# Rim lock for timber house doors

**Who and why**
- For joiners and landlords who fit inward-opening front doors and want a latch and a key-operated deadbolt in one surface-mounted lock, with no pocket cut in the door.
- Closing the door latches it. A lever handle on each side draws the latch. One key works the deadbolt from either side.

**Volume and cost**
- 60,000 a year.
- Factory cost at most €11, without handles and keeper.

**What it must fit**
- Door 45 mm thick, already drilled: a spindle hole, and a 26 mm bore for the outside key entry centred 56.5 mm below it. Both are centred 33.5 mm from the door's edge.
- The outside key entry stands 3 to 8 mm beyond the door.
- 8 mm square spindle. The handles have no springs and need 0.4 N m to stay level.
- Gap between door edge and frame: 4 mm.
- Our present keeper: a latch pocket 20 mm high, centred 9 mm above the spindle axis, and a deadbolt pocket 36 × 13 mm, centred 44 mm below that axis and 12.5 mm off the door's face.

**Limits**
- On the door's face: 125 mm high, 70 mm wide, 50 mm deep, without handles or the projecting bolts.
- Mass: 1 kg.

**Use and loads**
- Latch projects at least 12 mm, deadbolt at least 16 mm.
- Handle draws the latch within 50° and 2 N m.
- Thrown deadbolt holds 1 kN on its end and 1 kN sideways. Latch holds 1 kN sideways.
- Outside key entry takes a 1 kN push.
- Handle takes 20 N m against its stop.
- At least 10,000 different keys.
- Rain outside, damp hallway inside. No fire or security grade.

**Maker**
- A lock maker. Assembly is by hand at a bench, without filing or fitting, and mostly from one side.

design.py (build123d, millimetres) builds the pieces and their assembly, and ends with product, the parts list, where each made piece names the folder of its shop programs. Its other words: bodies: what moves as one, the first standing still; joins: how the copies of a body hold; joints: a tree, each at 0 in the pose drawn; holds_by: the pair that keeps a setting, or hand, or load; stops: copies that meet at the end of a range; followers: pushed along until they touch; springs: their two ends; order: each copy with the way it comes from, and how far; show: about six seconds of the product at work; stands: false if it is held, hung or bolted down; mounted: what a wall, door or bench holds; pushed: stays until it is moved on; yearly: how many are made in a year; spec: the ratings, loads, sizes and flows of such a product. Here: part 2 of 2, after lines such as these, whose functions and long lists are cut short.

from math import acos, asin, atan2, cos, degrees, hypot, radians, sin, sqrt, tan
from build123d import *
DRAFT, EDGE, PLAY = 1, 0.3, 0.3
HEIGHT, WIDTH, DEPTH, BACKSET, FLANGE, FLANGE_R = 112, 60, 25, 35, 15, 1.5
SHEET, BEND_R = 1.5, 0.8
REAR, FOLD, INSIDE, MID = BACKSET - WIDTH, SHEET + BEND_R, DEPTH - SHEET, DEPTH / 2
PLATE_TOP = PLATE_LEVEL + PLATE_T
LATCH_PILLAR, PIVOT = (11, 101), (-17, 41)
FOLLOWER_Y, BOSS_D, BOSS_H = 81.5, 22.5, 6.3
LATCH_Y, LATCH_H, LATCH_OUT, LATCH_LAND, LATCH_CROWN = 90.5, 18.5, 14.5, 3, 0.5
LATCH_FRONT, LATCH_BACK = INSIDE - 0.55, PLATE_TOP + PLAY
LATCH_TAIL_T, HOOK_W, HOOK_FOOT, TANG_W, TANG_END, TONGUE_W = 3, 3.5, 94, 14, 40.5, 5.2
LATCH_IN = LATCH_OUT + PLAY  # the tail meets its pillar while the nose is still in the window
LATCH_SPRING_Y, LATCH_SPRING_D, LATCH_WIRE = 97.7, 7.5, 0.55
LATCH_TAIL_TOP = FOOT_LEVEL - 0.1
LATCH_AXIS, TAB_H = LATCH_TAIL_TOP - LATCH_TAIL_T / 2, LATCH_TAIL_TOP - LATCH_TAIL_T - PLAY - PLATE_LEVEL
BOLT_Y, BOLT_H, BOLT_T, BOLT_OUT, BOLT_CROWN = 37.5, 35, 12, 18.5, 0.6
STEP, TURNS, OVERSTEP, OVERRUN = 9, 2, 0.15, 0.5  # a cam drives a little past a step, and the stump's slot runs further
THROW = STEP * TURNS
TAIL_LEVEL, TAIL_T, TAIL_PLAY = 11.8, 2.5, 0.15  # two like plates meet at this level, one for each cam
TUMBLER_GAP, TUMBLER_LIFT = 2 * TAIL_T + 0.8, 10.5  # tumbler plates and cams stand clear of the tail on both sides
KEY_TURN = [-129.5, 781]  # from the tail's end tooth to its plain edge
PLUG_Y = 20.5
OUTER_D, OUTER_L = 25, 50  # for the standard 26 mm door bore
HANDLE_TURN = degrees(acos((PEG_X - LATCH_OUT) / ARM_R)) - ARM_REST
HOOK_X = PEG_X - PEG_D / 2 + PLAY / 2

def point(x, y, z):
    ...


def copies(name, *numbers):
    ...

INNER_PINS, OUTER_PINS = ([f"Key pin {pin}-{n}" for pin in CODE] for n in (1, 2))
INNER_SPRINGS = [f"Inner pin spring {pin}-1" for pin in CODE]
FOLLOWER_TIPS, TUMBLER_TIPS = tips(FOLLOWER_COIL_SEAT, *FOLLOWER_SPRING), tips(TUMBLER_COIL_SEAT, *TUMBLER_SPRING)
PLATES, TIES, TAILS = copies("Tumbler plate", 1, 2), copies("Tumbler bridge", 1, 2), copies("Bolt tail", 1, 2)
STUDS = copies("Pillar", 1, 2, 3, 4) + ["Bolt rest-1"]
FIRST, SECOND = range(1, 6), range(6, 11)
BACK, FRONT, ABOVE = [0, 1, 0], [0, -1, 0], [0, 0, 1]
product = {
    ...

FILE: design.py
    "bodies": {
        "case": ["Case-1"],  # with the inner plug, which its drivers lock; a key turns it as far as the outer one
        "follower": ["Follower-1"],
        "latch": ["Latch head-1", "Latch tail-1"],
        "bolt": ["Bolt head-1", *TAILS],
        "tumbler": [*PLATES, *TIES],
        "outer plug": ["Outer plug-1", "Cam-2", *copies("Cam screw", 3, 4), "Key-1", *OUTER_PINS],  # at each full turn the key pulls out and the pins fall
    },

    "joins": [
        *[[stud, "Case-1", "weld"] for stud in STUDS],  # projection welds, in a jig that is pinned in the case's follower and barrel holes
        ["Post-1", "Case-1", "stake"], ["Boss-1", "Case-1", "stake"], ["Stump-1", "Back plate-1", "stake"],
        *[[tie, side, "stake"] for tie in TIES for side in PLATES],
        ["Latch head-1", "Latch tail-1", "overmould"], *[["Bolt head-1", tail, "overmould"] for tail in TAILS],
        *[[cap, "Barrel-1", "press"] for cap in copies("Chamber cap", *FIRST)],
        *[[cap, "Outer body-1", "press"] for cap in copies("Chamber cap", *SECOND)],
    ],
    "joints": [
        {"name": "handle", "type": "hinge", "on": "case", "moves": "follower", "at": point(0, FOLLOWER_Y, MID), "axis": FRONT, "range": [0, HANDLE_TURN]},
        {"name": "latch", "type": "slide", "on": "case", "moves": "latch", "at": point(BACKSET, LATCH_Y, MID), "axis": [1, 0, 0], "range": [-LATCH_IN, 0]},
        {"name": "key", "type": "hinge", "on": "case", "moves": "outer plug", "at": point(0, PLUG_Y, 0), "axis": FRONT, "range": KEY_TURN},
        {"name": "tumbler", "type": "hinge", "on": "case", "moves": "tumbler", "at": point(*PIVOT, TAIL_LEVEL), "axis": FRONT, "range": [0, TUMBLER_LIFT]},
        {"name": "bolt", "type": "slide", "on": "case", "moves": "bolt", "at": point(BACKSET, BOLT_Y, MID), "axis": [1, 0, 0], "range": [-THROW - OVERRUN, OVERRUN],
         "holds_by": ["Tumbler bridge-1", "Bolt tail-1"]},
    ],
    "stops": [
        {"joint": "handle", "at": 0, "between": ["Follower-1", "Pillar-1"]},
        {"joint": "handle", "at": HANDLE_TURN, "between": ["Follower-1", "Post-1"]},
        {"joint": "latch", "at": 0, "between": ["Latch tail-1", "Case-1"]},
        {"joint": "latch", "at": -LATCH_IN, "between": ["Latch tail-1", "Pillar-1"]},
        *[{"joint": "bolt", "at": end, "between": ["Bolt tail-1", "Stump-1"]} for end in (OVERRUN, -THROW - OVERRUN)],
        {"joint": "key", "at": KEY_TURN[0], "between": ["Bolt tail-1", "Stump-1"]},  # the cam bears on the end tooth
        {"joint": "key", "at": KEY_TURN[1], "between": ["Cam-2", "Bolt tail-1"]},
        *[{"joint": "tumbler", "at": end, "between": ["Tumbler bridge-1", "Bolt tail-1"]} for end in (0, TUMBLER_LIFT)],
    ],
    "followers": [
        {"joint": "latch", "between": ["Latch tail-1", "Follower-1"], "toward": 1},  # the keeper also pushes it in, with the follower at rest
        {"joint": "tumbler", "between": ["Tumbler plate-1", "Cam-2"], "toward": -1},  # between notches the catch rides on the tail's teeth
        {"joint": "bolt", "between": ["Bolt tail-1", "Cam-2"], "pushed": True},
    ],
    "springs": [
        {"copy": "Latch spring-1", "from": ["case", point(REAR + SHEET, LATCH_SPRING_Y, LATCH_AXIS)], "to": ["latch", point(HOOK_X - HOOK_W, LATCH_SPRING_Y, LATCH_AXIS)]},
        {"copy": "Follower spring-1", "from": ["case", FOLLOWER_TIPS[1]], "to": ["follower", FOLLOWER_TIPS[0]]},
        {"copy": "Tumbler spring-1", "from": ["case", TUMBLER_TIPS[0]], "to": ["tumbler", TUMBLER_TIPS[1]]},
    ],
    "order": [
        {"put": ["Case-1"]},
        {"put": STUDS, "from": BACK, "travel": 40},
        {"put": ["Post-1"], "from": BACK, "travel": 45},
        {"put": ["Boss-1"], "from": FRONT, "travel": 10},
        {"group": "inner cylinder", "steps": [
            {"put": ["Barrel-1"]},
            {"put": ["Inner plug-1"], "from": FRONT, "travel": 35},
            {"put": ["Cam-1"], "from": BACK, "travel": 10},
            {"put": copies("Cam screw", 1, 2), "from": BACK, "travel": 15},
            {"put": INNER_PINS, "from": ABOVE, "travel": 25},
            {"put": copies("Driver pin", *FIRST), "from": ABOVE, "travel": 20},
            {"put": INNER_SPRINGS, "from": ABOVE, "travel": 15},
            {"put": copies("Chamber cap", *FIRST), "from": ABOVE, "travel": 5}]},
        {"put": ["@inner cylinder"], "from": BACK, "travel": 60},
        {"put": ["Housing-1"], "from": FRONT, "travel": 25},
        {"put": copies("Housing screw", 1, 2), "from": BACK, "travel": 50},
        {"group": "latch", "steps": [{"put": ["Latch tail-1"]}, {"put": ["Latch head-1"], "from": [1, 0, 0], "travel": 25}]},  # cast round the tail
        # The nose enters its window first, by the room that the bevel leaves, and then the tail comes down beside its pillar
        {"put": ["@latch"], "path": [[-LATCH_IN, 0, 0], [0, LATCH_TAIL_TOP - PLATE_TOP + PLAY, 0], [-2, 0, 0], [0, 35, 0]]},
        {"put": ["Latch spring-1"], "from": BACK, "travel": 40},  # squeezed, then let out onto tongue and dimple
        {"put": ["Follower spring-1"], "from": BACK, "travel": 45},
        {"put": ["Follower-1"], "from": BACK, "travel": 50},  # twisted as it goes in, to wind up its spring
        {"put": ["Tumbler spring-1"], "from": BACK, "travel": 45},
        {"group": "tumbler", "steps": [
            {"put": ["Tumbler plate-1"]},
            {"put": TIES, "from": FRONT, "travel": 10},
            {"put": ["Tumbler plate-2"], "from": FRONT, "travel": 10}]},
        {"put": ["@tumbler"], "from": BACK, "travel": 40},  # hooked on its spring and turned to wind it up
        {"group": "bolt", "steps": [
            {"put": ["Bolt tail-1"]},
            {"put": ["Bolt tail-2"], "from": FRONT, "travel": 5},
            {"put": ["Bolt head-1"], "from": [1, 0, 0], "travel": 25}]},  # cast round both plates
        {"put": ["@bolt"], "from": [1, 0, 0], "travel": 45},
        {"group": "outer cylinder", "steps": [
            {"put": ["Outer body-1"]},
            {"put": ["Outer plug-1"], "from": BACK, "travel": 70},
            {"put": ["Key-1"], "from": BACK, "travel": 30},
            {"put": OUTER_PINS, "from": ABOVE, "travel": 25},
            {"put": copies("Driver pin", *SECOND), "from": ABOVE, "travel": 20},
            {"put": copies("Outer pin spring", *FIRST), "from": ABOVE, "travel": 15},
            {"put": copies("Chamber cap", *SECOND), "from": ABOVE, "travel": 5}]},
        {"group": "back", "steps": [
            {"put": ["Back plate-1"]},
            {"put": ["Stump-1"], "from": FRONT, "travel": 20},
            {"put": ["@outer cylinder"], "from": BACK, "travel": 20},
            {"put": copies("Body screw", 1, 2), "from": FRONT, "travel": 20},
            {"put": ["Cam-2"], "from": FRONT, "travel": 10},
            {"put": copies("Cam screw", 3, 4), "from": FRONT, "travel": 15}]},
        {"put": ["@back"], "from": BACK, "travel": 40},
        {"put": copies("Plate screw", 1, 2, 3, 4), "from": BACK, "travel": 25},
    ],
    "show": [
        {"move": {"key": 360 * TURNS}, "seconds": 2, "steady": True},
        {"move": {"handle": HANDLE_TURN}, "seconds": 0.7},
        {"move": {"handle": HANDLE_TURN}, "seconds": 0.6},
        {"move": {"handle": 0}, "seconds": 0.7},
        {"move": {"key": 0}, "seconds": 2, "steady": True},
    ],
    "spec": {
        "size": [WIDTH + BOLT_OUT, None, HEIGHT],
        "grams": 810,
        "work": [{"drive": "handle", "by": "hand", "out": "latch", "travel": LATCH_OUT, "newtons": 25},
                 {"drive": "key", "by": "finger", "out": "bolt", "travel": THROW, "newtons": 15}],
        "loads": [{"on": "Bolt head-1", "newtons": 1000, "way": [-1, 0, 0], "at": point(BACKSET + BOLT_OUT, BOLT_Y, MID)},
                  {"on": "Bolt head-1", "newtons": 1000, "way": [0, 1, 0], "at": point(BACKSET + 3, BOLT_Y, MID + BOLT_T / 2)},
                  {"on": "Latch head-1", "newtons": 1000, "way": [0, 1, 0], "at": point(BACKSET + 3, LATCH_Y, LATCH_FRONT)},
                  {"on": "Outer body-1", "newtons": 1000, "way": FRONT, "at": point(0, PLUG_Y + 10, -OUTER_L)},
                  {"joint": "handle", "newton_metres": 20}, {"joint": "key", "newton_metres": 1.5}],
    },
    "stands": False,
    "mounted": ["Case-1"],  # by four wood screws, which like keeper, spindle and handles are left out
}
